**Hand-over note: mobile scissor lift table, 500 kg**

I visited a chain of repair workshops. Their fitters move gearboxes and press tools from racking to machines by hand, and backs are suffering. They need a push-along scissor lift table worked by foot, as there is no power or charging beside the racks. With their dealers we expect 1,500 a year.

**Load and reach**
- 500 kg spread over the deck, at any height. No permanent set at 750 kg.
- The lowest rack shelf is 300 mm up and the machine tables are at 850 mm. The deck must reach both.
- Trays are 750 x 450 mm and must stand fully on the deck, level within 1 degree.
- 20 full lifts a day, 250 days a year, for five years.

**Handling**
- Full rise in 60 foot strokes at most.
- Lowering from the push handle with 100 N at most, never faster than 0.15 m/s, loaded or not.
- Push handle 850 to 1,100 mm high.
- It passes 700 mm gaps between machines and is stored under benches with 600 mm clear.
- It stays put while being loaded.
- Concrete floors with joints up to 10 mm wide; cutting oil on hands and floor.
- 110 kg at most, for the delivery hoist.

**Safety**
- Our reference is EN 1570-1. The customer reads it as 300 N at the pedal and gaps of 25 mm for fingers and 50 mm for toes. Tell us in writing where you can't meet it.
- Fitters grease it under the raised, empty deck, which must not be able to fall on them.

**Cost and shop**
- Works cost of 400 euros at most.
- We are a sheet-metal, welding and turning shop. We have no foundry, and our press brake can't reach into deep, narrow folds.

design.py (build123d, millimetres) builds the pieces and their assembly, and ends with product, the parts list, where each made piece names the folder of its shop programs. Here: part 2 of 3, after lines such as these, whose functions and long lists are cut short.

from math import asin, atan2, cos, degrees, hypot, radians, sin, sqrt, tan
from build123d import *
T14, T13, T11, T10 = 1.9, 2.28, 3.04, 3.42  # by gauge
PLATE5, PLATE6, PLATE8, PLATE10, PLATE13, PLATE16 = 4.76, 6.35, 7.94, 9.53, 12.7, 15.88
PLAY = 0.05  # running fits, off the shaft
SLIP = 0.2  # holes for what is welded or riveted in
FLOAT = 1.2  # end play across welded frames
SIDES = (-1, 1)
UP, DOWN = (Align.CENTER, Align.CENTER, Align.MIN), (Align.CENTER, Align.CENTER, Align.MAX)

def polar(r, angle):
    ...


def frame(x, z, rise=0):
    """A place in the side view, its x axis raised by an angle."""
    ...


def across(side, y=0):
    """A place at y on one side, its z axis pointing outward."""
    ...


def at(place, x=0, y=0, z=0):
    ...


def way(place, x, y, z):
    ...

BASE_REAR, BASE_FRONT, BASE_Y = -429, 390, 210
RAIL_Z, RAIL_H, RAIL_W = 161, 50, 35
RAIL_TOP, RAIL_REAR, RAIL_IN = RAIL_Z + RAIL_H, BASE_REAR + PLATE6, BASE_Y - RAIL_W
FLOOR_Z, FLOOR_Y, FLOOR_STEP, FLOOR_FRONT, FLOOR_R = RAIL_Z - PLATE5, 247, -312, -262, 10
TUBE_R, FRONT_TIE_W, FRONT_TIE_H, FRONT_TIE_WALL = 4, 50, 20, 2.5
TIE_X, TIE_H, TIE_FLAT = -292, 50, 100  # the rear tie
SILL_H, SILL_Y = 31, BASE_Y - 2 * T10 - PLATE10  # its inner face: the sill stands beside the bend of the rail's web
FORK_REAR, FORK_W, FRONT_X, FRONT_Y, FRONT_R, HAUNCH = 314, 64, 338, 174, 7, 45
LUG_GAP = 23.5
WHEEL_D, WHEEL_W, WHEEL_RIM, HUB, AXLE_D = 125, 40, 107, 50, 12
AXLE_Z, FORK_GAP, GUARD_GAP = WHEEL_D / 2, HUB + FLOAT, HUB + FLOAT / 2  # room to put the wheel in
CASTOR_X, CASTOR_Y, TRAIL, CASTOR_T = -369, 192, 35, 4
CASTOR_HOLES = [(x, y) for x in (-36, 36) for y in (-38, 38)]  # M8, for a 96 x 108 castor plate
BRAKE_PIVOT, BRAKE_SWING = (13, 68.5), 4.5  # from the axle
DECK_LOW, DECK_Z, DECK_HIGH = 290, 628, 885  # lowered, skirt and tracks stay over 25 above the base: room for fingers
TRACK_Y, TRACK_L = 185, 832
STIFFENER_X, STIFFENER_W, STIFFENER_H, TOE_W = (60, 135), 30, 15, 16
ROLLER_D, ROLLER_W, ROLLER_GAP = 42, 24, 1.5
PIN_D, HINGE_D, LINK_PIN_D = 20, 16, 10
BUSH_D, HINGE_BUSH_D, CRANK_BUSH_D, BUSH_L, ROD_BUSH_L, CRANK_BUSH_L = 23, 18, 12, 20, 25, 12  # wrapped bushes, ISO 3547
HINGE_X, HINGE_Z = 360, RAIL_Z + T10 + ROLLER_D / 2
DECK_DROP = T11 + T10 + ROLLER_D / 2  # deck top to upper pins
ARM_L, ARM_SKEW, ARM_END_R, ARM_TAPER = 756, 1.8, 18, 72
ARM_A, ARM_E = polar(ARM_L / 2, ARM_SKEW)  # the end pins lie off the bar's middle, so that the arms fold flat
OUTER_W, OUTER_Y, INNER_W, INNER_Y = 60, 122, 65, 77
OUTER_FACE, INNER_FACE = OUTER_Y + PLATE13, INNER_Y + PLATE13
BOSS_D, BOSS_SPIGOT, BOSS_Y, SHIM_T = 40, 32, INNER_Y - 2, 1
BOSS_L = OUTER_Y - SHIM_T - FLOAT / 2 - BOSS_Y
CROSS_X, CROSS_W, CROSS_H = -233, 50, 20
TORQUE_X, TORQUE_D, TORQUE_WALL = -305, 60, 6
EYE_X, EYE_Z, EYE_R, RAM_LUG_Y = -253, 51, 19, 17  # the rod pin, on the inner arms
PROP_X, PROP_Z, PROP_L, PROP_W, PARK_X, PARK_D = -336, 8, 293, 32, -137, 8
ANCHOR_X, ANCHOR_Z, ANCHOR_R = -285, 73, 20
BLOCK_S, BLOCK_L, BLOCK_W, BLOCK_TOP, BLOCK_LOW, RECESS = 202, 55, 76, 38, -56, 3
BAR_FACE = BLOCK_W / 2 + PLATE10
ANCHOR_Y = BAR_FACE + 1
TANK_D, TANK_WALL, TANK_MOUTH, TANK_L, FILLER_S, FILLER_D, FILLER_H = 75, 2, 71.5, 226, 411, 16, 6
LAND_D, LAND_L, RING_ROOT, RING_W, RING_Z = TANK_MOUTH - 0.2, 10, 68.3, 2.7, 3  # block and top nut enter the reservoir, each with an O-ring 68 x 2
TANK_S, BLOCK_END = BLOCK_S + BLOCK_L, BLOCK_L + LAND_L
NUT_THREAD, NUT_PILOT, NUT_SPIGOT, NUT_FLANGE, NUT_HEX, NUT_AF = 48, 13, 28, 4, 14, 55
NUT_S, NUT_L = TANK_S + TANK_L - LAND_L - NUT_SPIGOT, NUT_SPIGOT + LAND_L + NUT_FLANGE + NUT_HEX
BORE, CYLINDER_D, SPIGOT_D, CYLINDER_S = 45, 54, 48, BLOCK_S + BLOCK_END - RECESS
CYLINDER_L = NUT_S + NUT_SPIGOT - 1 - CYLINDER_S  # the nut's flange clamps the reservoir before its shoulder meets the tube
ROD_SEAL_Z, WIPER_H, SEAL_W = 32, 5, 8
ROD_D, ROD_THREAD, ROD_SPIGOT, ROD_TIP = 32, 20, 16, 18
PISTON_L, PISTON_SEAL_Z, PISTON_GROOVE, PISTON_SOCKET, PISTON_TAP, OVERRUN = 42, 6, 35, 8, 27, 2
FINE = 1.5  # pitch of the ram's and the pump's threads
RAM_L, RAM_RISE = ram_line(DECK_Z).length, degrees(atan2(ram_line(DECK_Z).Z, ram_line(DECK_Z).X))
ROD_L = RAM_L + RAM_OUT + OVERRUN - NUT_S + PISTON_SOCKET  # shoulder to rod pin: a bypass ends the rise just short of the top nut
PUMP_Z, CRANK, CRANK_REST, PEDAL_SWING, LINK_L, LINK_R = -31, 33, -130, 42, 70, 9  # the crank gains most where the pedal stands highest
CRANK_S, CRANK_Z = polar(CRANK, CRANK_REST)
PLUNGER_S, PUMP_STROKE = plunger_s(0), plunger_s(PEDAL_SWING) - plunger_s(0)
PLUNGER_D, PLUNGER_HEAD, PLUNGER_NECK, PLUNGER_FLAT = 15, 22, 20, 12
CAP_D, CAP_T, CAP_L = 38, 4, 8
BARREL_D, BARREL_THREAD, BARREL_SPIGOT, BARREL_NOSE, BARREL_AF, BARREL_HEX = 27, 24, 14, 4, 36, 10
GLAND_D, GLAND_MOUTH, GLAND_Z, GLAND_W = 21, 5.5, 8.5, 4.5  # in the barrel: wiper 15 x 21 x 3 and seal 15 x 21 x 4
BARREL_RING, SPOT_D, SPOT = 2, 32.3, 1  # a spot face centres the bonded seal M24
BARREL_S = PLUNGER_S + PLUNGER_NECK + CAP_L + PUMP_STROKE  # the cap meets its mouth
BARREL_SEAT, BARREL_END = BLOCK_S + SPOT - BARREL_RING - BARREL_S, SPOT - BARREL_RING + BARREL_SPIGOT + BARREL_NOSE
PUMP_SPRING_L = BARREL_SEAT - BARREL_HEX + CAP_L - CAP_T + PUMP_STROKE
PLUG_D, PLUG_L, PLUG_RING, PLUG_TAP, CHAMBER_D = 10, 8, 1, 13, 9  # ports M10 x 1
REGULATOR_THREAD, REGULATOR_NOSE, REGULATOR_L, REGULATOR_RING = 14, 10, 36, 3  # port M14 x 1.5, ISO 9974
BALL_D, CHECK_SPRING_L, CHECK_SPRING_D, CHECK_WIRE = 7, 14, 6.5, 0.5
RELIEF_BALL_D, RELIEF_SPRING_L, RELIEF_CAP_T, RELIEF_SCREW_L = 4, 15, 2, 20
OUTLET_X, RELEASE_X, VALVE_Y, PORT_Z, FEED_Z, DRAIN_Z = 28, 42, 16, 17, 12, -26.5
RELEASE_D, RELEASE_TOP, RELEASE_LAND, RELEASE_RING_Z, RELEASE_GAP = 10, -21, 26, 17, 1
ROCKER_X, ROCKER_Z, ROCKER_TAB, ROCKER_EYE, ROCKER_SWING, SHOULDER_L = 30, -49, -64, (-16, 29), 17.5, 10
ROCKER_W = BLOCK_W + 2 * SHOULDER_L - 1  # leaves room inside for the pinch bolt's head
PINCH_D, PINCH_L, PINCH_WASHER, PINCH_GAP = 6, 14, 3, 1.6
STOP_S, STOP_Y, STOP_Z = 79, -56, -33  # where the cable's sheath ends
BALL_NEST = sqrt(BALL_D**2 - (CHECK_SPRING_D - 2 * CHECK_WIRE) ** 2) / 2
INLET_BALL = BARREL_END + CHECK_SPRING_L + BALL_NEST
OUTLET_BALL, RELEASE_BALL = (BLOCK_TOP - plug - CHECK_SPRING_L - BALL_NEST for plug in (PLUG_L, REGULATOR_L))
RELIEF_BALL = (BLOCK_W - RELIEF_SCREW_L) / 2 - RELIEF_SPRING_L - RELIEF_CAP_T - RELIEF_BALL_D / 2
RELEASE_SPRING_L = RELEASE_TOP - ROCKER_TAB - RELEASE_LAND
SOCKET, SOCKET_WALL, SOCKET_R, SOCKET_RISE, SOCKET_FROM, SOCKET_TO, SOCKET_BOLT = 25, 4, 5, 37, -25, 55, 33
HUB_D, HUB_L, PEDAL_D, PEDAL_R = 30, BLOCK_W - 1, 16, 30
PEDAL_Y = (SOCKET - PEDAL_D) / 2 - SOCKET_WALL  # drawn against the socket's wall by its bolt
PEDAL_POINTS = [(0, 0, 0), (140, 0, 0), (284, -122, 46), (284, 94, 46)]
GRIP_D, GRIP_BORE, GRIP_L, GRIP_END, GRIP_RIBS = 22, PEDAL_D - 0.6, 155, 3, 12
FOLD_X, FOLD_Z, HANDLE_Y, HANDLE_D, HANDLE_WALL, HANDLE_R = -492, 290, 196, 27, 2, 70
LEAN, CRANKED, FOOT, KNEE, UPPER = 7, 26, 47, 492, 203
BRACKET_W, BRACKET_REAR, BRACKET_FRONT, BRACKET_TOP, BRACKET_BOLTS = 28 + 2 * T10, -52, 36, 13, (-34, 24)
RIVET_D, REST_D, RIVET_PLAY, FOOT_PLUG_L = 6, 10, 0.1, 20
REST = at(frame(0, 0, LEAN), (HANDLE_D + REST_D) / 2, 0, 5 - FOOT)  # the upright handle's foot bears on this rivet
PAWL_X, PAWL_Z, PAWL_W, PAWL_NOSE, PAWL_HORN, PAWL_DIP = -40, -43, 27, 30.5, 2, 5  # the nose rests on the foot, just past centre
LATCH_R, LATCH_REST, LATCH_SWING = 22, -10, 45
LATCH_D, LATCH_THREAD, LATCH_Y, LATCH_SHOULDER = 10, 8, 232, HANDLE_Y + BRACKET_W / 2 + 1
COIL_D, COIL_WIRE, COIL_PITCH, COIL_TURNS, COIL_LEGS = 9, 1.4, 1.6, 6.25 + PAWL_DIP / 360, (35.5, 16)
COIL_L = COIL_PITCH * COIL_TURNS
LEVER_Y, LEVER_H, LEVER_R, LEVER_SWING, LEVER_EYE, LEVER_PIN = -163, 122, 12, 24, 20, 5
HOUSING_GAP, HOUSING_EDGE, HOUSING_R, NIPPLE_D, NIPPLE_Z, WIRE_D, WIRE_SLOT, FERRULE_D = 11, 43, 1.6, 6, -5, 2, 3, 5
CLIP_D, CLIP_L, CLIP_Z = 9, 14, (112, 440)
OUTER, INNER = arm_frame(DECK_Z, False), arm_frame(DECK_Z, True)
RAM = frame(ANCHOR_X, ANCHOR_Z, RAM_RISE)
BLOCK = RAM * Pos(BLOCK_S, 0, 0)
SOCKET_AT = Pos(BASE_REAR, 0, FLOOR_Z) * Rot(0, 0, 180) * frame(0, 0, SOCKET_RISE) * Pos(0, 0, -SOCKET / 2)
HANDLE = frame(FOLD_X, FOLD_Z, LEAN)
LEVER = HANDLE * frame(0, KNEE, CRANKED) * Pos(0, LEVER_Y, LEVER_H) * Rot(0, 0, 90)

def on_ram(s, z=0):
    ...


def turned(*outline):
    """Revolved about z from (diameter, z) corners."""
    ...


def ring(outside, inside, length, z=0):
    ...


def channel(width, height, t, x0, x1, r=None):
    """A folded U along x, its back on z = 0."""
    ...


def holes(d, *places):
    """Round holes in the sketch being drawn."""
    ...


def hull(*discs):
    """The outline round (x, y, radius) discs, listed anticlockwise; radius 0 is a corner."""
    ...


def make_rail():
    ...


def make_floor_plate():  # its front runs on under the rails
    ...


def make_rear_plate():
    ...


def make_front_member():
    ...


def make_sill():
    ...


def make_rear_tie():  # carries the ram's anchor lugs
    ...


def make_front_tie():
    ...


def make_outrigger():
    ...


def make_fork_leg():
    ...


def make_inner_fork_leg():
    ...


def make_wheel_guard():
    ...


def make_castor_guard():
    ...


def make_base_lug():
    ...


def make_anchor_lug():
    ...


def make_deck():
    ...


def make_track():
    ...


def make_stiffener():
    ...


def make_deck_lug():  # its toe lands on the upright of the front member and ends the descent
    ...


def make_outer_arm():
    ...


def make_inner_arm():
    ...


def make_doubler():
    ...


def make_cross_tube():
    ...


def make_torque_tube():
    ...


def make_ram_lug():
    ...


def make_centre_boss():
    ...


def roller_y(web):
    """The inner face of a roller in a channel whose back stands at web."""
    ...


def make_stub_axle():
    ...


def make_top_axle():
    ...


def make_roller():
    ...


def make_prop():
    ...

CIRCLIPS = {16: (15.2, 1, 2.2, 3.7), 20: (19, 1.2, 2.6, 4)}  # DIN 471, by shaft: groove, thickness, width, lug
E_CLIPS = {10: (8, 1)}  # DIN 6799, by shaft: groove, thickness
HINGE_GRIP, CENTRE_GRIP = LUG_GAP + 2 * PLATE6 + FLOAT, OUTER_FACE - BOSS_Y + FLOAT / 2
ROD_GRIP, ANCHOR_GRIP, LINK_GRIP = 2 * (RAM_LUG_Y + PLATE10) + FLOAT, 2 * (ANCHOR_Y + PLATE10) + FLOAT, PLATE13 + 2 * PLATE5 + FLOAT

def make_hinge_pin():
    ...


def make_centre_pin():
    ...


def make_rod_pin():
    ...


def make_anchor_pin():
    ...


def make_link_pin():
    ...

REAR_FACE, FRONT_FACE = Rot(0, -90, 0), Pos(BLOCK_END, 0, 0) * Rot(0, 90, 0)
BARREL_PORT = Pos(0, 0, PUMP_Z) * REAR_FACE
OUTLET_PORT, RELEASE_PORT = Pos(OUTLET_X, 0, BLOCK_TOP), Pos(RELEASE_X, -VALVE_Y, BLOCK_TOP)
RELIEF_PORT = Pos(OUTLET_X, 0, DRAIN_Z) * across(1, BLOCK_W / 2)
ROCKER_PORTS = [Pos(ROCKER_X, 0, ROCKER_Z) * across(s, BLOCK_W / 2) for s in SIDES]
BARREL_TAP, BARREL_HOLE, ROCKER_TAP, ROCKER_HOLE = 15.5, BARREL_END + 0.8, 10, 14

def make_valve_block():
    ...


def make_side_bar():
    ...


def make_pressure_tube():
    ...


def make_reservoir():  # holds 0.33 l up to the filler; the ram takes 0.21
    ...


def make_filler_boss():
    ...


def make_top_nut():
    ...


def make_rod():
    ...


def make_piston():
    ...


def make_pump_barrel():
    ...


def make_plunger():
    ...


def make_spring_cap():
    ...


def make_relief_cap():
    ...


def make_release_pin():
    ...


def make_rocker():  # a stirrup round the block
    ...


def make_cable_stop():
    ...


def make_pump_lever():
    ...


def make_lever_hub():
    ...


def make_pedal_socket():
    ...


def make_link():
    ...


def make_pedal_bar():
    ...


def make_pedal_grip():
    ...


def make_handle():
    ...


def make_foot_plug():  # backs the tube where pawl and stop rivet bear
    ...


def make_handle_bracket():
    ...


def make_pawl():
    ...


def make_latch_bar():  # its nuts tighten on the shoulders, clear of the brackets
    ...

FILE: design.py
def make_latch_spring():
    with BuildPart() as spring:
        add(across(1) * ring(COIL_D + COIL_WIRE, COIL_D - COIL_WIRE, COIL_L + COIL_WIRE, -(COIL_L + COIL_WIRE) / 2))
        with Locations((-COIL_D / 2, -COIL_L / 2, 0)):
            Cylinder(COIL_WIRE / 2 - 0.01, COIL_LEGS[0], align=DOWN)
        with Locations(frame(0, 0, -PAWL_DIP) * Pos(0, COIL_L / 2, COIL_D / 2) * Rot(0, 90, 0)):
            Cylinder(COIL_WIRE / 2 - 0.01, COIL_LEGS[1], align=UP)
    return spring.part


def make_lever_housing():
    hug = sqrt(HANDLE_D**2 - HOUSING_GAP**2) / 2  # the cheeks meet the tube this far from its axis
    left, top, low = -HANDLE_Y - LEVER_Y + hug, UPPER - LEVER_H - hug, -LEVER_R - T14
    with BuildPart() as housing:
        with Locations((0, 0, low)):
            add(channel(HOUSING_GAP + 2 * T14, top - low, T14, left, HOUSING_EDGE, HOUSING_R))
        with BuildSketch(Plane.XZ) as side:
            Polygon((left, low), (HOUSING_EDGE, low), (HOUSING_EDGE, top), (left, top), align=None)
            fillet(side.vertices().group_by(Axis.Y)[-1].sort_by(Axis.X)[0], HANDLE_R - hug)
            with Locations((left, low)):
                Rectangle(HANDLE_D - 2 * hug, 12, mode=Mode.SUBTRACT)
            Circle(LEVER_PIN / 2, mode=Mode.SUBTRACT)
        extrude(amount=HANDLE_D, both=True, mode=Mode.INTERSECT)
        with Locations((LEVER_EYE, 0, low)):
            Hole(FERRULE_D / 2)
    return housing.part


def make_release_lever():
    heel = Vector(-14, -LEVER_R).rotate(Axis.Z, -LEVER_SWING)  # belly and heel are its stops, on the housing's floor
    w = WIRE_SLOT / 2
    with BuildPart() as lever:
        with BuildSketch(Plane.XZ) as side:
            Polygon((heel.X, heel.Y), (-LEVER_R * tan(radians(LEVER_SWING / 2)), -LEVER_R), (48, -LEVER_R), (60, -3), (104, 1), (128, -17), (141, -17), (141, -7),
                    (110, 11), (74, 11), (70, 23), (52, 20), (-12, 10), align=None)
            fillet(side.vertices().filter_by(lambda v: 100 < v.X < 120), 40)
            fillet(side.vertices().filter_by(lambda v: 45 < v.X < 75 or v.X > 127 or v.X < -10 and v.Y > 0), 4)
            fillet(side.vertices().filter_by(lambda v: heel.X < v.X < 0 and v.Y < 0), 20)
            add(holes(LEVER_PIN + SLIP, (0, 0)), mode=Mode.SUBTRACT)
            with Locations((LEVER_EYE, NIPPLE_Z)):  # keyhole for the cable's nipple
                Circle(NIPPLE_D / 2, mode=Mode.SUBTRACT)
                Polygon((w, 0), (-w, 0), (-w - LEVER_R * tan(radians(LEVER_SWING)), -LEVER_R), (w, -LEVER_R), align=None, mode=Mode.SUBTRACT)
            add(holes(2 * FERRULE_D, (LEVER_EYE, -LEVER_R - 2)), mode=Mode.SUBTRACT)  # room for the ferrule's nose
        extrude(amount=PLATE8 / 2, both=True)
    return lever.part


def make_cable_clip():
    return ring(CLIP_D, CLIP_D - 3, CLIP_L)


# ---- Bought parts

HEX = {6: (10, 4, 5.2, 7), 8: (13, 5.3, 6.8, 9.2), 10: (16, 6.4, 8.4, 11.4), 12: (18, 7.5, 10.8, 14.4)}  # flats, head, nut, lock nut
WASHERS = {8: (16, 8.4, 1.6), 10: (20, 10.5, 2)}


def hexagon(flats, height):
    c = 0.06 * flats
    with BuildPart() as head:
        with BuildSketch():
            RegularPolygon(flats / 2, 6, major_radius=False)
        extrude(amount=height)
        add(turned((0, 0), (0.99 * flats, 0), (1.16 * flats, c), (1.16 * flats, height - c), (0.99 * flats, height), (0, height)), mode=Mode.INTERSECT)
    return head.part


def make_bolt(d, length):
    return hexagon(*HEX[d][:2]) + turned((0, 0), (0, -length), (d - 1.2, -length), (d, 0.6 - length), (d, 0))


def make_nut(d, lock=True):
    flats, _, height, top = HEX[d]
    with BuildPart() as nut:
        add(hexagon(flats, height))
        if lock:
            add(turned((0, height), (0.94 * flats, height), (0.8 * flats, top), (0, top)))
        Hole(d / 2)
    return nut.part


def make_rivet(d, grip):
    with BuildPart() as rivet:
        with BuildSketch(Plane.XZ):
            with BuildLine():
                Polyline((0.875 * d, 0), (d / 2, 0), (d / 2, -grip), (0.875 * d, -grip))
                RadiusArc((0.875 * d, -grip), (0, -grip - 0.6 * d), 0.94 * d)
                Line((0, -grip - 0.6 * d), (0, 0.6 * d))
                RadiusArc((0, 0.6 * d), (0.875 * d, 0), 0.94 * d)
            make_face()
        revolve(axis=Axis.Z)
    return rivet.part


def make_circlip(d):
    groove, t, width, lug = CIRCLIPS[d]
    with BuildPart() as clip:
        with BuildSketch():
            with Locations((0, 0.2 * width)):
                Circle(groove / 2 + 0.8 * width)
            Rectangle(3 * lug, groove, align=(Align.CENTER, Align.MAX))
            Circle(groove / 2 + lug, mode=Mode.INTERSECT)
            Circle(groove / 2, mode=Mode.SUBTRACT)
            Rectangle(0.8 * lug, groove, align=(Align.CENTER, Align.MAX), mode=Mode.SUBTRACT)
            add(holes(lug / 2, *[(s * lug, -groove / 2 - 0.3 * lug) for s in SIDES]), mode=Mode.SUBTRACT)
        extrude(amount=t)
    return clip.part


def make_e_clip(d):
    groove, t = E_CLIPS[d]
    return ring(2 * groove, groove, t) - Pos(groove, 0, 0) * Box(2 * groove, 0.82 * groove, 3 * t)


def make_spring_pin(d, length):
    return ring(d, 0.6 * d, length) - Pos(d / 2, 0, 0) * Box(d, 0.1 * d, 2 * length)


def make_u_cup(inside, outside, h):
    w, lip = outside - inside, 0.7  # the lips stand out before fitting
    return turned((inside + 0.05 * w, 0), (outside - 0.05 * w, 0), (outside + lip, 0.8 * h), (outside - 0.12 * w, h), (inside + 0.7 * w, h), (inside + w / 2, 0.55 * h),
                  (inside + 0.3 * w, h), (inside + 0.12 * w, h), (inside - lip, 0.8 * h))


def make_o_ring(inside, cord):
    return Torus((inside + cord) / 2, cord / 2)


def make_wiper(inside, outside, h):
    return turned((inside + 2, 0), (outside, 0), (outside, h), ((inside + outside) / 2, h), (inside - PLAY, h + 2), (inside - PLAY, h))


def make_socket_screw(outline, key, top):
    with BuildPart() as screw:
        add(turned(*outline))
        with BuildSketch(Plane.XY.offset(top)):
            RegularPolygon(key / 2, 6, major_radius=False)
        extrude(amount=-key, mode=Mode.SUBTRACT)
    return screw.part


def make_plug():
    return make_socket_screw([(0, -PLUG_L), (8.6, -PLUG_L), (PLUG_D, 0.7 - PLUG_L), (PLUG_D, -1.5), (8.4, -1.5), (8.4, 0), (14, 0), (14, 3.5), (13, 4), (0, 4)], 5, 4)


def make_regulator():  # oil enters at its neck and leaves at its nose; its screen and sprung spool aren't drawn
    d, end, inlet = REGULATOR_NOSE - PLAY, -REGULATOR_L, FEED_Z - BLOCK_TOP
    with BuildPart() as regulator:
        add(make_socket_screw([(0, end), (d - 1, end), (d, end + 0.5), (d, inlet - 3), (8, inlet - 2), (8, -14), (12, -12), (12, -10), (REGULATOR_THREAD, -9),
                               (REGULATOR_THREAD, -2), (11.6, -2), (11.6, 1.2), (16.6, 1.2), (16.6, 0), (19, 0), (19, 4.5), (18, 5), (0, 5)], 6, 5))
        add(ring(REGULATOR_NOSE, 7.6, 2, end + REGULATOR_RING - 1), mode=Mode.SUBTRACT)  # O-ring 7 x 1.5
        with Locations((0, 0, inlet)):
            Cylinder(1.5, REGULATOR_L, align=DOWN, mode=Mode.SUBTRACT)
            Cylinder(1.5, REGULATOR_NOSE, rotation=(0, 90, 0), mode=Mode.SUBTRACT)
    return regulator.part


def make_shoulder_screw():
    top = SHOULDER_L + 4
    return make_socket_screw([(0, -8), (4, -8), (4, -2), (3, -2), (3, 0), (5, 0), (5, SHOULDER_L), (9, SHOULDER_L), (9, top), (0, top)], 2.5, top)


def make_pinch_bolt():
    return make_bolt(PINCH_D, PINCH_L) - Pos(0, 0, -T11 - PINCH_GAP / 2) * Rot(0, 90, 0) * Cylinder(WIRE_D / 2 + 0.1, 2 * PINCH_D)

def make_pinch_washer():  # its groove is shallower than the wire
    return ring(12, PINCH_D + 0.4, PINCH_WASHER) - Box(12, WIRE_D + 0.2, 2 * PINCH_GAP)


def make_set_screw(d, length):
    return make_socket_screw([(0, -length), (d - 1.2, -length), (d, 0.6 - length), (d, 0), (0, 0)], d / 2, 0)


def make_cap_nut():
    return hexagon(16, 8) + Cylinder(7.6, 12.4, align=UP) + Pos(0, 0, 12.4) * Sphere(7.6) - Cylinder(PLUG_D / 2, 12, align=UP)


def make_bonded_lip():
    return turned((24.7, 0.6), (25.4, -0.3), (26, -0.3), (27.3, 0), (27.3, 2), (26, 2.3), (25.4, 2.3), (24.7, 1.4))

def make_adjuster():
    return Pos(0, 0, -26) * hexagon(10, 14) + ring(6, WIRE_D + 0.5, 28, -12) - Pos(0, 0, -12) * Cylinder(2.6, 14, align=DOWN)


def make_ferrule():  # its slit nose snaps into the housing's floor
    d, bore, under = FERRULE_D - 0.1, WIRE_D + 0.5, -T14 - 0.2
    body = turned((bore, 1.5), (d - 0.4, 1.5), (d + 0.8, 0.2), (d + 0.8, 0), (d, 0), (d, under), (8, under), (8, -6), (14, -10), (14, -28), (9, -44), (5.2, -44), (5.2, -20), (bore, -20))
    return body - Box(1, 10, 12)


def make_wheel_centre():
    with BuildPart() as centre:
        add([ring(WHEEL_RIM, WHEEL_RIM - 12, WHEEL_W, -WHEEL_W / 2), ring(WHEEL_RIM - 10, 40, 6, -3), ring(68, 40, 14, -7), ring(44, 32, HUB - 2, 1 - HUB / 2)])
        with PolarLocations(35, 4):
            Box(28, 4, WHEEL_W - 12)
        add(ring(34, 28, HUB - 22, 11 - HUB / 2))
    return centre.part


def make_wheel_tread():
    with BuildPart() as tread:
        Cylinder(WHEEL_D / 2, WHEEL_W)
        fillet(tread.edges(), 5)
        Hole(WHEEL_RIM / 2)
    return tread.part


def make_wheel_bearings():
    with BuildPart() as bearings:
        add(ring(18, AXLE_D, HUB, -HUB / 2))
        add([ring(32, 17, 9.8, 1 - HUB / 2), ring(32, 17, 9.8, HUB / 2 - 10.8)])
    return bearings.part


FORK_OUT, FORK_TOP = GUARD_GAP + 2 * T11 + 2 * CASTOR_T, FLOOR_Z - 15  # as the axle nut has drawn its open legs in on the guard


def make_castor_plate():
    with BuildPart() as plate:
        with BuildSketch(Plane.XY.offset(FLOOR_Z)):
            RectangleRounded(96, 108, 8)
            add(holes(9, *CASTOR_HOLES), mode=Mode.SUBTRACT)
        extrude(amount=-CASTOR_T)
        add(turned((0, FLOOR_Z - 2), (70, FLOOR_Z - 2), (70, FORK_TOP + 7), (16, FORK_TOP + 7), (16, FORK_TOP - CASTOR_T - 0.1), (24, FORK_TOP - CASTOR_T - 0.1),
                   (20, FORK_TOP - 8), (0, FORK_TOP - 8)))  # upper race and king pin
    return plate.part


def make_castor_fork():
    with BuildPart() as fork:
        with Locations(Pos(0, 0, FORK_TOP) * Rot(180, 0, 0)):
            add(channel(FORK_OUT, FORK_TOP, CASTOR_T, -2 * TRAIL, TRAIL, 2))
        with BuildSketch(Plane.XZ):
            add(hull((-TRAIL, AXLE_Z, 25), (24, FORK_TOP - 14, 0), (24, FORK_TOP, 0), (-28, FORK_TOP, 0)))
            add(holes(AXLE_D + 0.5, (-TRAIL, AXLE_Z)), mode=Mode.SUBTRACT)
        extrude(amount=FORK_OUT, both=True, mode=Mode.INTERSECT)
        add(turned((0, FORK_TOP), (62, FORK_TOP), (70, FORK_TOP + 3), (70, FORK_TOP + 7), (0, FORK_TOP + 7)))  # lower race
        Hole(8.05)
        with Locations(Pos(BRAKE_PIVOT[0] - TRAIL, 0, AXLE_Z + BRAKE_PIVOT[1]) * across(1)):
            Cylinder(2.5, FORK_OUT - 2)
    return fork.part


def make_castor_brake():
    with BuildPart() as brake:  # the shoe lies over the tread; the pedal stands beside the wheel
        with BuildSketch(Plane.XZ):
            Polygon((0, -1.5), (0, 1.5), (-42, -4.5), (-51, -3), (-51, -6), (-42, -7.5), align=None)
            Circle(4.5)
        extrude(amount=WHEEL_W / 2 + 4.5, both=True)
        with BuildSketch(Plane.XZ.offset(-WHEEL_W / 2 - 2)):
            Polygon((3, 0), (-3, 0), (-44, -34), (-58, -20), (-70, -31), (-56, -48), (-42, -48), (3, -10), align=None)
        extrude(amount=-2.5)
        with BuildSketch(Plane.XZ.offset(-WHEEL_W / 2 - 2)):
            Polygon((-58, -20), (-60, -18), (-72, -29), (-70, -31), align=None)
        extrude(amount=-26)
        with Locations(across(1)):
            Hole(2.55)
    return brake.part


if __name__ == "__main__":
    TURN, FLIP, CROSSWISE = Rot(0, 0, 180), Rot(180, 0, 0), Rot(0, 0, 90)
    TOP_Z, FOOT_Y, TOP_Y = DECK_Z - DECK_DROP, INNER_Y + (PLATE13 + PLATE10) / 2, OUTER_FACE + 0.6 - LUG_GAP / 2
    LOW_HINGE, TOP_HINGE = Pos(HINGE_X, 0, HINGE_Z), Pos(HINGE_X, 0, TOP_Z)
    LOW_AXLE, TOP_AXLE = OUTER * Pos(-ARM_A, 0, -ARM_E), Pos(at(INNER, ARM_A, 0, ARM_E))
    CENTRE, EYE, PROP = Pos(at(OUTER)), RAM * Pos(RAM_L, 0, 0), OUTER * Pos(PROP_X, 0, PROP_Z)
    PROP_Y = OUTER_FACE + WASHERS[10][2]
    ROD_S = RAM_L - ROD_L
    PISTON_S, BARREL_RING_S = ROD_S + PISTON_SOCKET - PISTON_L, BARREL_S + BARREL_SEAT
    CRANK_PIN, PLUNGER_PIN = RAM * Pos(CRANK_S, 0, CRANK_Z), RAM * Pos(PLUNGER_S, 0, PUMP_Z)
    ROCKER = BLOCK * Pos(ROCKER_X, 0, ROCKER_Z)
    PINCH = ROCKER * frame(*ROCKER_EYE) * across(-1, ROCKER_W / 2)
    RELEASE = BLOCK * Pos(RELEASE_X, -VALVE_Y, ROCKER_TAB)
    RELIEF = BLOCK * Pos(OUTLET_X, 0, DRAIN_Z) * across(1, RELIEF_BALL)
    ADJUSTER = RAM * Pos(STOP_S, STOP_Y, STOP_Z) * Rot(0, 90, 0)
    FILLER = RAM * Pos(FILLER_S, 0, TANK_D / 2 + FILLER_H / 2)
    OUTLET, REGULATOR = BLOCK * OUTLET_PORT, BLOCK * RELEASE_PORT
    BALLS = [BLOCK * Pos(INLET_BALL, 0, PUMP_Z) * REAR_FACE, BLOCK * Pos(OUTLET_X, 0, OUTLET_BALL), BLOCK * Pos(RELEASE_X, -VALVE_Y, RELEASE_BALL)]
    PEDAL = SOCKET_AT * Pos(0, PEDAL_Y, 0)
    BRACKETS = [Pos(FOLD_X, s * HANDLE_Y, FOLD_Z) for s in SIDES]
    PAWL = Pos(FOLD_X + PAWL_X, 0, FOLD_Z + PAWL_Z)
    LATCH, PAWL_SET = PAWL * frame(*polar(LATCH_R, LATCH_REST)), PAWL * frame(0, 0, -PAWL_DIP)
    CLIPS = [HANDLE * Pos(0, (HANDLE_D + CLIP_D) / 2 - HANDLE_Y, z - CLIP_L / 2) for z in CLIP_Z]
    CASTORS = [Pos(CASTOR_X, s * CASTOR_Y, 0) for s in SIDES]
    AXLES = [c * Pos(-TRAIL, 0, AXLE_Z) for c in CASTORS] + [Pos(FRONT_X, s * FRONT_Y, AXLE_Z) for s in SIDES]
    CHEEKS = [FORK_OUT / 2] * 2 + [FORK_GAP / 2 + PLATE5] * 2
    ROLLERS = [axle * across(s, roller_y(web)) for axle, web in ((LOW_AXLE, BASE_Y), (TOP_AXLE, TRACK_Y)) for s in SIDES]
    BUSHES = [r * Pos(0, 0, (ROLLER_W - BUSH_L) / 2) for r in ROLLERS] + [CENTRE * across(s, BOSS_Y + z) for s in SIDES for z in (0.5, BOSS_L - BUSH_L - 0.5)]
    BUSHES += [RAM * across(s, HUB_L / 2 - BUSH_L - 0.5) for s in SIDES]
    HINGE_PINS = [LOW_HINGE * Pos(0, s * FOOT_Y, 0) * across(-s, (FLOAT - HINGE_GRIP) / 2) for s in SIDES] + [TOP_HINGE * Pos(0, s * TOP_Y, 0) * across(s, (FLOAT - HINGE_GRIP) / 2) for s in SIDES]
    CENTRE_PINS = [CENTRE * across(-s, -OUTER_FACE) for s in SIDES]
    ROD_PIN, ANCHOR_PIN = EYE * across(1, -RAM_LUG_Y - PLATE10), RAM * across(1, -ANCHOR_Y - PLATE10)
    LINK_PINS = [p * across(1, -LINK_GRIP / 2) for p in (CRANK_PIN, PLUNGER_PIN)]
    CASTOR_BOLTS = [c * Pos(x, y, RAIL_Z) for c in CASTORS for x, y in CASTOR_HOLES]
    BRACKET_BOLT_AT = [Pos(FOLD_X + x, s * HANDLE_Y, RAIL_TOP + T10) for s in SIDES for x in BRACKET_BOLTS]

    def copies(piece, places):
        return [place * piece for place in places]

    def pair(piece, place, y):
        return copies(piece, [place * Pos(0, s * y, 0) for s in SIDES])

    assembly = Compound(children=[
        *copies(make_rail(), [Pos(0, 0, RAIL_Z + RAIL_H / 2) * across(-s, -BASE_Y) for s in SIDES]),  # Rail
        Pos(0, 0, FLOOR_Z) * make_floor_plate(),  # Floor plate-1
        Pos(BASE_REAR, 0, RAIL_Z) * make_rear_plate(),  # Rear plate-1
        Plane((BASE_FRONT, -RAIL_IN, RAIL_Z), (-1, 0, 0), (0, 1, 0)).location * make_front_member(),  # Front member-1
        *pair(make_sill(), Pos(0, 0, RAIL_Z), SILL_Y + PLATE10 / 2),  # Sill
        Pos(TIE_X, 0, FLOOR_Z) * make_rear_tie(),  # Rear tie-1
        Pos(FORK_REAR + FRONT_TIE_W / 2, 0, RAIL_Z - FRONT_TIE_H / 2) * CROSSWISE * make_front_tie(),  # Front tie-1
        *copies(make_outrigger(), [Pos(BASE_REAR, s * HANDLE_Y, RAIL_TOP) * FLIP for s in SIDES]),  # Outrigger
        *pair(make_fork_leg(), Pos(FRONT_X, 0, AXLE_Z), FRONT_Y + (FORK_GAP + PLATE5) / 2),  # Fork leg
        *pair(make_inner_fork_leg(), Pos(FRONT_X, 0, AXLE_Z), FRONT_Y - (FORK_GAP + PLATE5) / 2),  # Inner fork leg
        *copies(make_wheel_guard(), [a * t for a in AXLES[2:] for t in (Pos(), TURN)]),  # Wheel guard
        *copies(make_base_lug(), [LOW_HINGE * Pos(0, s * (FOOT_Y + k * (LUG_GAP + PLATE6) / 2), 0) for s in SIDES for k in SIDES]),  # Base lug
        *pair(make_anchor_lug(), Pos(ANCHOR_X, 0, ANCHOR_Z), ANCHOR_Y + PLATE10 / 2),  # Anchor lug
        Pos(0, 0, DECK_Z) * FLIP * make_deck(),  # Deck-1
        *copies(make_track(), [Pos(0, 0, DECK_Z - T11 - RAIL_H / 2) * across(-s, -TRACK_Y) for s in SIDES]),  # Track
        *copies(make_stiffener(), [Pos(x, 0, DECK_Z - T11 - STIFFENER_H / 2) * CROSSWISE for x in STIFFENER_X]),  # Stiffener
        *copies(make_deck_lug(), [TOP_HINGE * Pos(0, s * (TOP_Y + k * (LUG_GAP + PLATE6) / 2), 0) for s in SIDES for k in SIDES]),  # Deck lug
        *pair(make_outer_arm(), OUTER, OUTER_Y + PLATE13 / 2),  # Outer arm
        OUTER * Pos(CROSS_X, 0, (CROSS_H - OUTER_W) / 2) * CROSSWISE * make_cross_tube(),  # Cross tube-1
        *copies(make_stub_axle(), [LOW_AXLE * across(s, OUTER_FACE) for s in SIDES]),  # Stub axle
        *pair(make_inner_arm(), INNER, -INNER_Y - PLATE13 / 2),  # Inner arm
        *pair(make_doubler(), INNER * frame(-ARM_A, -ARM_E, ARM_SKEW), -INNER_FACE - PLATE10 / 2),  # Doubler
        INNER * Pos(TORQUE_X, 0, 0) * across(1, -INNER_Y) * make_torque_tube(),  # Torque tube-1
        *pair(make_ram_lug(), INNER * Pos(TORQUE_X, 0, 0), -RAM_LUG_Y - PLATE10 / 2),  # Ram lug
        *copies(make_centre_boss(), [CENTRE * across(s, BOSS_Y) for s in SIDES]),  # Centre boss
        TOP_AXLE * across(1) * make_top_axle(),  # Top axle-1
        *copies(make_roller(), ROLLERS),  # Roller
        *copies(ring(BUSH_D, PIN_D, BUSH_L), BUSHES),  # Bush
        *copies(ring(HINGE_BUSH_D, HINGE_D, BUSH_L), [LOW_HINGE * across(s, FOOT_Y - BUSH_L / 2) for s in SIDES]),  # Hinge bush
        EYE * across(1, -ROD_BUSH_L / 2) * ring(BUSH_D, PIN_D, ROD_BUSH_L),  # Rod bush-1
        CRANK_PIN * across(1, -CRANK_BUSH_L / 2) * ring(CRANK_BUSH_D, LINK_PIN_D, CRANK_BUSH_L),  # Crank bush-1
        *copies(ring(28, PIN_D + 0.1, SHIM_T), [CENTRE * across(s, BOSS_Y + BOSS_L + FLOAT / 4) for s in SIDES]),  # Thrust washer
        *copies(make_hinge_pin(), HINGE_PINS),  # Hinge pin
        *copies(make_centre_pin(), CENTRE_PINS),  # Centre pin
        ROD_PIN * make_rod_pin(),  # Rod pin-1
        ANCHOR_PIN * make_anchor_pin(),  # Anchor pin-1
        *copies(make_link_pin(), LINK_PINS),  # Link pin
        *copies(make_circlip(HINGE_D), [p * Pos(0, 0, HINGE_GRIP) for p in HINGE_PINS]),  # Hinge circlip
        *copies(make_circlip(PIN_D), [p * Pos(0, 0, g) for p, g in zip(CENTRE_PINS + [ROD_PIN, ANCHOR_PIN], (CENTRE_GRIP, CENTRE_GRIP, ROD_GRIP, ANCHOR_GRIP))]),  # Pin circlip
        *copies(make_e_clip(LINK_PIN_D), [p * Pos(0, 0, LINK_GRIP) for p in LINK_PINS]),  # Link circlip
        *pair(make_prop(), PROP, PROP_Y + PLATE10 / 2),  # Prop
        *copies(make_bolt(10, 40), [PROP * across(s, PROP_Y + PLATE10) for s in SIDES]),  # Prop bolt
        *copies(ring(*WASHERS[10]), [PROP * across(s, y) for s in SIDES for y in (OUTER_FACE, OUTER_Y - WASHERS[10][2])]),  # Prop washer
        *copies(make_nut(10), [PROP * across(-s, WASHERS[10][2] - OUTER_Y) for s in SIDES]),  # Prop nut
        *copies(make_spring_pin(PARK_D, 24), [OUTER * Pos(PARK_X, 0, PROP_Z - (PROP_W + PARK_D) / 2) * across(s, OUTER_Y) for s in SIDES]),  # Park pin
        BLOCK * make_valve_block(),  # Valve block-1
        *pair(make_side_bar(), RAM, BAR_FACE - PLATE10 / 2),  # Side bar
        on_ram(CYLINDER_S) * make_pressure_tube(),  # Pressure tube-1
        on_ram(TANK_S) * make_reservoir(),  # Reservoir-1
        on_ram(TANK_S + LAND_L - RING_Z - RING_W / 2) * make_o_ring(68, 2),  # Tank O-ring-1
        FILLER * Pos(0, 0, -FILLER_H) * make_filler_boss(),  # Filler boss-1
        RAM * Pos(STOP_S, 0, 0) * make_cable_stop(),  # Cable stop-1
        on_ram(NUT_S) * make_top_nut(),  # Top nut-1
        on_ram(NUT_S + NUT_SPIGOT + RING_Z + RING_W / 2) * make_o_ring(68, 2),  # Nut O-ring-1
        on_ram(NUT_S + ROD_SEAL_Z + SEAL_W) * FLIP * make_u_cup(ROD_D, 42, 7),  # Rod seal-1
        on_ram(NUT_S + NUT_L - WIPER_H) * make_wiper(ROD_D, 40, WIPER_H),  # Wiper-1

        on_ram(ROD_S) * make_rod(),  # Rod-1
        on_ram(PISTON_S) * make_piston(),  # Piston-1
        on_ram(PISTON_S + PISTON_SEAL_Z + 7.4) * FLIP * make_u_cup(PISTON_GROOVE, BORE, 7),  # Piston seal-1
        on_ram(BARREL_S, PUMP_Z) * make_pump_barrel(),  # Pump barrel-1
        on_ram(BARREL_RING_S, PUMP_Z) * ring(32, 27.3, BARREL_RING),  # Barrel ring-1
        on_ram(BARREL_RING_S, PUMP_Z) * make_bonded_lip(),  # Barrel lip-1
        on_ram(PLUNGER_S, PUMP_Z) * make_plunger(),  # Plunger-1

        on_ram(BARREL_S + GLAND_Z, PUMP_Z) * make_u_cup(PLUNGER_D, GLAND_D, 4),  # Plunger seal-1
        on_ram(BARREL_S + GLAND_MOUTH, PUMP_Z) * FLIP * make_wiper(PLUNGER_D, GLAND_D, 3),  # Plunger wiper-1
        on_ram(PLUNGER_S + PLUNGER_NECK, PUMP_Z) * make_spring_cap(),  # Spring cap-1
        on_ram(PLUNGER_S + PLUNGER_NECK + CAP_T, PUMP_Z) * ring(37, 29, PUMP_SPRING_L),  # Pump spring-1
        *copies(Sphere(BALL_D / 2), BALLS),  # Valve ball
        *copies(ring(CHECK_SPRING_D, CHECK_SPRING_D - 2 * CHECK_WIRE, CHECK_SPRING_L), [b * Pos(0, 0, BALL_NEST) for b in BALLS]),  # Ball spring
        RELIEF * Sphere(RELIEF_BALL_D / 2),  # Relief ball-1
        RELIEF * Pos(0, 0, RELIEF_BALL_D / 2) * make_relief_cap(),  # Relief cap-1
        RELIEF * Pos(0, 0, RELIEF_BALL_D / 2 + RELIEF_CAP_T) * ring(8.4, 5.4, RELIEF_SPRING_L),  # Relief spring-1
        BLOCK * RELIEF_PORT * Pos(0, 0, RELIEF_SCREW_L / 2) * make_set_screw(PLUG_D, RELIEF_SCREW_L),  # Relief screw-1
        BLOCK * RELIEF_PORT * Pos(0, 0, PLUG_RING) * make_cap_nut(),  # Cap nut-1
        OUTLET * (make_plug() - ring(12, 8.4, 0.8)),  # Plug-1
        OUTLET * ring(11.9, 8.4, 1, -0.2),  # Plug seal-1
        REGULATOR * make_regulator(),  # Flow regulator-1
        REGULATOR * ring(16.5, 11.6, 1.5, -0.3),  # Regulator seal-1
        REGULATOR * Pos(0, 0, REGULATOR_RING - REGULATOR_L) * make_o_ring(7, 1.5),  # Regulator O-ring-1
        FILLER * Pos(0, 0, PLUG_RING) * make_plug(),  # Breather-1
        *copies(ring(14, PLUG_D + 0.2, PLUG_RING), [BLOCK * RELIEF_PORT, FILLER]),  # Copper ring
        RELEASE * make_release_pin(),  # Release pin-1
        RELEASE * Pos(0, 0, RELEASE_RING_Z + 1) * make_o_ring(7, 1.5),  # Release O-ring-1
        RELEASE * Pos(0, 0, RELEASE_LAND) * ring(9.5, 7.5, RELEASE_SPRING_L),  # Release spring-1
        ROCKER * make_rocker(),  # Rocker-1
        *copies(make_shoulder_screw(), [BLOCK * p for p in ROCKER_PORTS]),  # Rocker screw
        PINCH * Pos(0, 0, -T11) * FLIP * make_pinch_bolt(),  # Pinch bolt-1
        PINCH * make_pinch_washer(),  # Pinch washer-1
        PINCH * Pos(0, 0, PINCH_WASHER) * make_nut(PINCH_D, lock=False),  # Pinch nut-1
        ADJUSTER * make_adjuster(),  # Cable adjuster-1
        *copies(make_nut(6, lock=False), [ADJUSTER * FLIP, ADJUSTER * Pos(0, 0, T11)]),  # Adjuster nut
        Pos(ANCHOR_X, 0, ANCHOR_Z) * make_pump_lever(),  # Pump lever-1
        RAM * across(1, -HUB_L / 2) * make_lever_hub(),  # Lever hub-1
        SOCKET_AT * make_pedal_socket(),  # Pedal socket-1
        *pair(make_link(), CRANK_PIN * frame(0, 0, degrees(asin((PUMP_Z - CRANK_Z) / LINK_L))), (PLATE13 + PLATE5) / 2 + 0.3),  # Link
        PEDAL * make_pedal_bar(),  # Pedal bar-1
        PEDAL * Pos(PEDAL_POINTS[-1]) * across(1, GRIP_END - GRIP_L) * make_pedal_grip(),  # Pedal grip-1
        SOCKET_AT * Pos(SOCKET_BOLT, 0, 0) * across(1, SOCKET / 2 + WASHERS[8][2]) * make_bolt(8, 20),  # Pedal bolt-1
        HANDLE * make_handle(),  # Handle-1
        *pair(make_foot_plug(), HANDLE * Pos(0, 0, -FOOT), HANDLE_Y),  # Foot plug
        *copies(make_handle_bracket(), BRACKETS),  # Handle bracket
        *pair(make_pawl(), PAWL_SET, HANDLE_Y),  # Pawl
        *pair(make_latch_spring(), PAWL, HANDLE_Y),  # Latch spring
        LATCH * across(1) * make_latch_bar(),  # Latch bar-1
        *copies(make_rivet(RIVET_D, BRACKET_W), [b * Pos(x, 0, z) * across(-1, BRACKET_W / 2) for x, z in ((0, 0), (PAWL_X, PAWL_Z)) for b in BRACKETS]),  # Pivot rivet
        *copies(make_rivet(REST_D, BRACKET_W), [b * Pos(REST) * across(-1, BRACKET_W / 2) for b in BRACKETS]),  # Stop rivet
        LEVER * make_lever_housing(),  # Lever housing-1
        LEVER * make_release_lever(),  # Release lever-1
        LEVER * across(1, -8) * make_spring_pin(LEVER_PIN, 16),  # Lever pin-1
        LEVER * Pos(LEVER_EYE, 0, -LEVER_R) * make_ferrule(),  # Cable ferrule-1
        *copies(make_cable_clip(), CLIPS),  # Cable clip
        *copies(make_bolt(8, 20), CASTOR_BOLTS + BRACKET_BOLT_AT),  # Bolt
        *copies(make_nut(8), [b * Pos(0, 0, -PLATE5 - CASTOR_T) * FLIP for b in CASTOR_BOLTS] + [b * Pos(0, 0, -2 * T10) * FLIP for b in BRACKET_BOLT_AT]),  # Nut
        *copies(make_nut(8), [LATCH * across(s, LATCH_SHOULDER + WASHERS[8][2]) for s in SIDES]),  # Latch nut
        *copies(ring(*WASHERS[8]), [LATCH * across(s, LATCH_SHOULDER) for s in SIDES] + [SOCKET_AT * Pos(SOCKET_BOLT, 0, 0) * across(1, SOCKET / 2)]),  # Washer
        *copies(make_castor_plate(), CASTORS),  # Castor plate
        *copies(make_castor_fork(), CASTORS),  # Castor fork
        *copies(make_castor_brake(), [a * frame(*BRAKE_PIVOT) for a in AXLES[:2]]),  # Castor brake
        *copies(make_castor_guard(), [a * t for a in AXLES[:2] for t in (Pos(), TURN)]),  # Castor guard
        *copies(make_wheel_centre(), [a * across(1) for a in AXLES]),  # Wheel centre
        *copies(make_wheel_tread(), [a * across(1) for a in AXLES]),  # Wheel tread
        *copies(make_wheel_bearings(), [a * across(1) for a in AXLES]),  # Wheel bearings
        *copies(make_bolt(AXLE_D, 80), [a * across(-1, y) for a, y in zip(AXLES, CHEEKS)]),  # Axle bolt
        *copies(make_nut(AXLE_D), [a * across(1, y) for a, y in zip(AXLES, CHEEKS)]),  # Axle nut
    ])

    RED, BLACK, ZINC = "#e02830 paint", "black paint", "zinc steel"
    S235, S355, C45, ALLOY, FREE_CUTTING = "mild steel S235", "structural steel S355", "steel C45", "alloy steel 42CrMo4", "free-cutting steel 11SMnPb30"
    CASTOR = "swivel castor fork with side brake, for a 125 x 40 wheel, plate 96 x 108, 300 kg"
    WHEEL = "polyurethane wheel 125 x 40, bore 12, ball-bearing, cast iron, 350 kg"
    PLUG = "hydraulic screw plug M10 x 1 with captive nitrile seal, ISO 9974-4, 400 bar"
    # whatever the load, the regulator lets the deck down at 0.12 m/s at most, in about 8 seconds
    CARTRIDGE = "screw-in flow regulator M14 x 1.5, pressure-compensated, 1.6 l/min, with inlet screen and nitrile seals, 350 bar"
    LINED = "mild steel strip with sintered bronze and PTFE lining", "tin-plated steel"
    BONDED = "bonded seal M24, 24.7 x 32 x 2, nitrile, 400 bar"

    def made(material, finish, *names, **more):
        return {name: {"folder": name.lower().replace(" ", "_"), "material": material, "finish": finish, **more} for name in names}

    def bought(name, what, material=None, finish=None, **more):
        return {name: {"bought": what, **({"material": material, "finish": finish} if material else {}), **more}}

    def thread(male, d, pitch, z0, z1):
        return [{"male": male, "d": d, "pitch": pitch, "from": [0, 0, z0], "to": [0, 0, z1]}]

    def n(name, *numbers):
        """The names of a piece's copies; the first two, near and far, if no numbers are given."""
        return [f"{name}-{k}" for k in numbers or (1, 2)]

    def joined(kind, first, *others):
        return [[first, other, kind] for other in others]

    def hinge(name, on, moves, place, span=None, axis=(0, -1, 0), **more):
        return {"name": name, "type": "hinge", "on": on, "moves": moves, "at": at(place), "axis": axis, **({"range": span} if span else {}), **more}

    def slide(name, on, moves, place, span, **more):
        return {"name": name, "type": "slide", "on": on, "moves": moves, "at": at(place), "axis": way(place, 0, 0, 1), "range": span, **more}

    def stop(joint, value, *between):
        return {"joint": joint, "at": value, "between": between}

    def coil(copy, first, second, place, length):
        return {"copy": copy, "from": [first, at(place)], "to": [second, at(place, z=length)]}

    def put(names, origin=None, travel=60, **more):
        return {"put": [names] if isinstance(names, str) else names, **({"from": origin, "travel": travel} if origin else {}), **more}

    def both(name, travel=60, inward=False, numbers=(1, 2)):
        """The near copy comes from the near side and the far one from the far side, or both from the middle."""
        return [put(f"{name}-{k}", (0, -s if inward else s, 0), travel) for k, s in zip(numbers, SIDES)]

    def twisted(group, place, turn, lift):
        """Rollers enter their channels askew, and are then turned square."""
        return put(group, (0, 0, lift), 200, turn={"at": at(place), "axis": (0, 0, 1), "angle": turn})

    ABOVE, BELOW, NEAR, FAR, REAR, FRONT = (0, 0, 1), (0, 0, -1), (0, -1, 0), (0, 1, 0), (-1, 0, 0), (1, 0, 0)
    RAM_FRONT, RAM_REAR, RAM_TOP, RAM_UNDER = (way(RAM, *d) for d in (FRONT, REAR, ABOVE, BELOW))
    PEDAL_OUT, LEVER_UNDER = way(SOCKET_AT, 1, 0, 0), way(LEVER, 0, 0, -1)
    LOAD, DESIGN_BAR = 4900, 320  # the rated load takes 230 bar, and the relief valve lifts at 275
    FOLD, PROP_SWING, PROP_LIFT = 86.6, 144.2, 38
    SHEATH = [["handle", at(LEVER, LEVER_EYE, 0, -40), LEVER_UNDER], *[["handle", at(c, z=CLIP_L / 2), way(c, 0, 0, -1)] for c in reversed(CLIPS)],
              ["base", (-478, -105, 203), (0.4, 0.3, -1)], ["base", (-400, -82, 130), (1, 0.15, -0.8)], ["base", (-305, -70, 44), (1, 0.2, -0.3)],
              ["ram", at(ADJUSTER, z=-20), RAM_FRONT]]

    product = {
        "name": "Mobile hydraulic scissor lift table, 500 kg",
        "yearly": 1500,
        "pieces": {
            **made(S235, RED, "Fork leg", "Inner fork leg", "Wheel guard", "Deck", "Stiffener", "Deck lug"),
            **made(S355, RED, "Rail", "Floor plate", "Rear plate", "Front member", "Sill", "Rear tie", "Front tie", "Outrigger", "Base lug", "Anchor lug"),
            **made(S355, RED, "Track", "Pump lever", "Lever hub", "Pedal socket"),
            **made(S355, BLACK, "Outer arm", "Inner arm", "Doubler", "Torque tube", "Ram lug", "Centre boss", "Stub axle", "Top axle", "Side bar"),
            **made(S235, BLACK, "Cross tube", "Prop", "Reservoir", "Filler boss", "Cable stop"),
            **made(S355, BLACK, "Valve block", threads=[{"male": False, "d": d, "pitch": pitch, "from": at(port), "to": at(port, z=-depth)} for port, d, pitch, depth in (
                (BARREL_PORT, BARREL_THREAD, FINE, BARREL_TAP), (RELEASE_PORT, REGULATOR_THREAD, FINE, PLUG_TAP),
                *[(port, PLUG_D, 1, PLUG_TAP) for port in (OUTLET_PORT, RELIEF_PORT)], *[(port, 4, 0.7, ROCKER_TAP) for port in ROCKER_PORTS])]),
            **made(S355, "steel", "Pressure tube", threads=thread(False, NUT_THREAD, FINE, CYLINDER_L - 14, CYLINDER_L)),
            **made("cast iron", BLACK, "Top nut", threads=thread(True, NUT_THREAD, FINE, NUT_PILOT, NUT_SPIGOT - 4)),
            **made("cast iron", "cast iron", "Piston", threads=thread(False, ROD_THREAD, FINE, PISTON_L - PISTON_TAP, PISTON_L - PISTON_SOCKET)),
            **made(C45, "chrome", "Rod", threads=thread(True, ROD_THREAD, FINE, -ROD_SPIGOT, -4)),
            **made(C45, "blackened steel", "Pump barrel", threads=thread(True, BARREL_THREAD, FINE, BARREL_SEAT + 4, BARREL_SEAT + BARREL_SPIGOT)),
            **made(C45, "chrome", "Plunger"), **made(ALLOY, "chrome", "Pedal bar"),
            **made(C45, ZINC, "Roller"), **made(C45, "blackened steel", "Release pin"),
            **made(ALLOY, ZINC, "Hinge pin", "Rod pin", "Anchor pin", "Link pin", "Latch bar"),
            **made(ALLOY, "blackened steel", "Centre pin"),
            **made(FREE_CUTTING, ZINC, "Spring cap"), **made(FREE_CUTTING, "steel", "Relief cap"),
            **made(S355, ZINC, "Link", "Rocker", "Handle bracket"), **made(S235, ZINC, "Pawl", "Castor guard", "Release lever"),
            **made(S355, "chrome", "Handle"), **made(S235, "chrome", "Foot plug", "Lever housing", "Cable clip"),
            **made("spring steel", "phosphated steel", "Pump spring"), **made("spring steel", "steel", "Ball spring", "Relief spring", "Release spring"),
            **made("spring steel", "steel", "Latch spring", flexible=True),
            **made("rubber NBR", "black rubber", "Pedal grip"),
            **bought("Castor plate", CASTOR, S235, ZINC, grams=520), **bought("Castor fork", CASTOR, S235, ZINC, grams=560), **bought("Castor brake", CASTOR, S235, ZINC, grams=90),
            **bought("Wheel centre", WHEEL, "cast iron", BLACK, grams=1050), **bought("Wheel tread", WHEEL, "polyurethane", "#e02830 plastic", grams=160),
            **bought("Wheel bearings", WHEEL, "bearing steel", "steel", grams=100),
            **bought("Bush", "wrapped composite bush 20 x 23 x 20", *LINED, grams=15), **bought("Rod bush", "wrapped composite bush 20 x 23 x 25", *LINED, grams=19),
            **bought("Hinge bush", "wrapped composite bush 16 x 18 x 20", *LINED, grams=8), **bought("Crank bush", "wrapped composite bush 10 x 12 x 12", *LINED, grams=3),
            **bought("Thrust washer", "shim ring 20 x 28 x 1, steel, DIN 988", "spring steel", "steel"),
            **bought("Pin circlip", "shaft circlip DIN 471 20 x 1.2, groove 19 x 1.3", "spring steel", "blackened spring steel", flexible=True),
            **bought("Hinge circlip", "shaft circlip DIN 471 16 x 1, groove 15.2 x 1.1", "spring steel", "blackened spring steel", flexible=True),
            **bought("Link circlip", "DIN6799 8"),
            **bought("Park pin", "spring pin 8 x 24, slotted", "spring steel", ZINC),
            **bought("Lever pin", f"spring pin {LEVER_PIN} x 16, slotted", "spring steel", ZINC),
            **bought("Rod seal", "hydraulic rod seal 32 x 42 x 7, polyurethane u-cup, 400 bar", "TPU", "blue"),
            **bought("Piston seal", "hydraulic rod seal 35 x 45 x 7, polyurethane u-cup, 400 bar", "TPU", "blue"),
            **bought("Plunger seal", "hydraulic rod seal 15 x 21 x 4, polyurethane u-cup, 400 bar", "TPU", "blue"),
            **bought("Wiper", "rod wiper 32 x 40 x 5, press-in", "rubber NBR", "black rubber"), **bought("Plunger wiper", "rod wiper 15 x 21 x 3, press-in", "rubber NBR", "black rubber"),
            **bought("Nut O-ring", "ORING 68x2"), **bought("Tank O-ring", "ORING 68x2"), **bought("Release O-ring", "ORING 7x1.5"),
            **bought("Valve ball", f"BALL {BALL_D}"), **bought("Relief ball", f"BALL {RELIEF_BALL_D}"),
            **bought("Plug", PLUG, S235, ZINC, threads=thread(True, PLUG_D, 1, -1.5, -PLUG_L)), **bought("Plug seal", PLUG, "rubber NBR", "black rubber"),
            **bought("Flow regulator", CARTRIDGE, FREE_CUTTING, ZINC, threads=thread(True, REGULATOR_THREAD, FINE, -2, -10)),
            **bought("Regulator seal", CARTRIDGE, "rubber NBR", "black rubber"), **bought("Regulator O-ring", CARTRIDGE, "rubber NBR", "black rubber"),
            **bought("Breather", "vented filler plug M10 x 1 with sintered filter, hexagon socket 5", S235, ZINC, threads=thread(True, PLUG_D, 1, -1.5, -PLUG_L)),
            **bought("Relief screw", f"set screw DIN 913 M10 x 1 x {RELIEF_SCREW_L}", ALLOY, "blackened steel", threads=thread(True, PLUG_D, 1, 0, -RELIEF_SCREW_L)),
            **bought("Cap nut", "DIN1587 M10x1"), **bought("Copper ring", "flat sealing ring DIN 7603 10 x 14 x 1, copper, for M10", "copper, annealed", "copper"),
            **bought("Barrel ring", BONDED, S235, ZINC), **bought("Barrel lip", BONDED, "rubber NBR", "black rubber"),

            **bought("Rocker screw", f"shoulder screw 5 x {SHOULDER_L}, M4, 12.9", ALLOY, "blackened steel", threads=thread(True, 4, 0.7, -2, -8)),
            **bought("Pinch bolt", f"cable pinch bolt M6 x {PINCH_L}, cross-drilled for a 2 mm wire", C45, ZINC, threads=thread(True, PINCH_D, 1, 0, -PINCH_L)),
            **bought("Pinch washer", "grooved washer for a cable pinch bolt M6", C45, ZINC), **bought("Pinch nut", "ISO4032 M6"),
            **bought("Cable adjuster", "Bowden cable adjuster M6 x 28", S235, ZINC, threads=thread(True, 6, 1, -12, 16)),
            **bought("Cable ferrule", "snap-in Bowden cable ferrule with boot, for a 5 mm sheath", "PA6", "black plastic"),
            **bought("Bolt", "ISO4017 M8x20"), **bought("Pedal bolt", "ISO4017 M8x20"), **bought("Prop bolt", "ISO4017 M10x40"), **bought("Axle bolt", "ISO4017 M12x80"),
            **bought("Nut", "ISO7040 M8"), **bought("Latch nut", "ISO7040 M8"), **bought("Prop nut", "ISO7040 M10"), **bought("Axle nut", "ISO7040 M12"),
            **bought("Adjuster nut", "ISO4032 M6"), **bought("Washer", "ISO7089 M8"), **bought("Prop washer", "ISO7089 M10"),
            **bought("Pivot rivet", f"RIVET {RIVET_D}x{BRACKET_W:g}"), **bought("Stop rivet", f"RIVET {REST_D}x{BRACKET_W:g}"),
        },
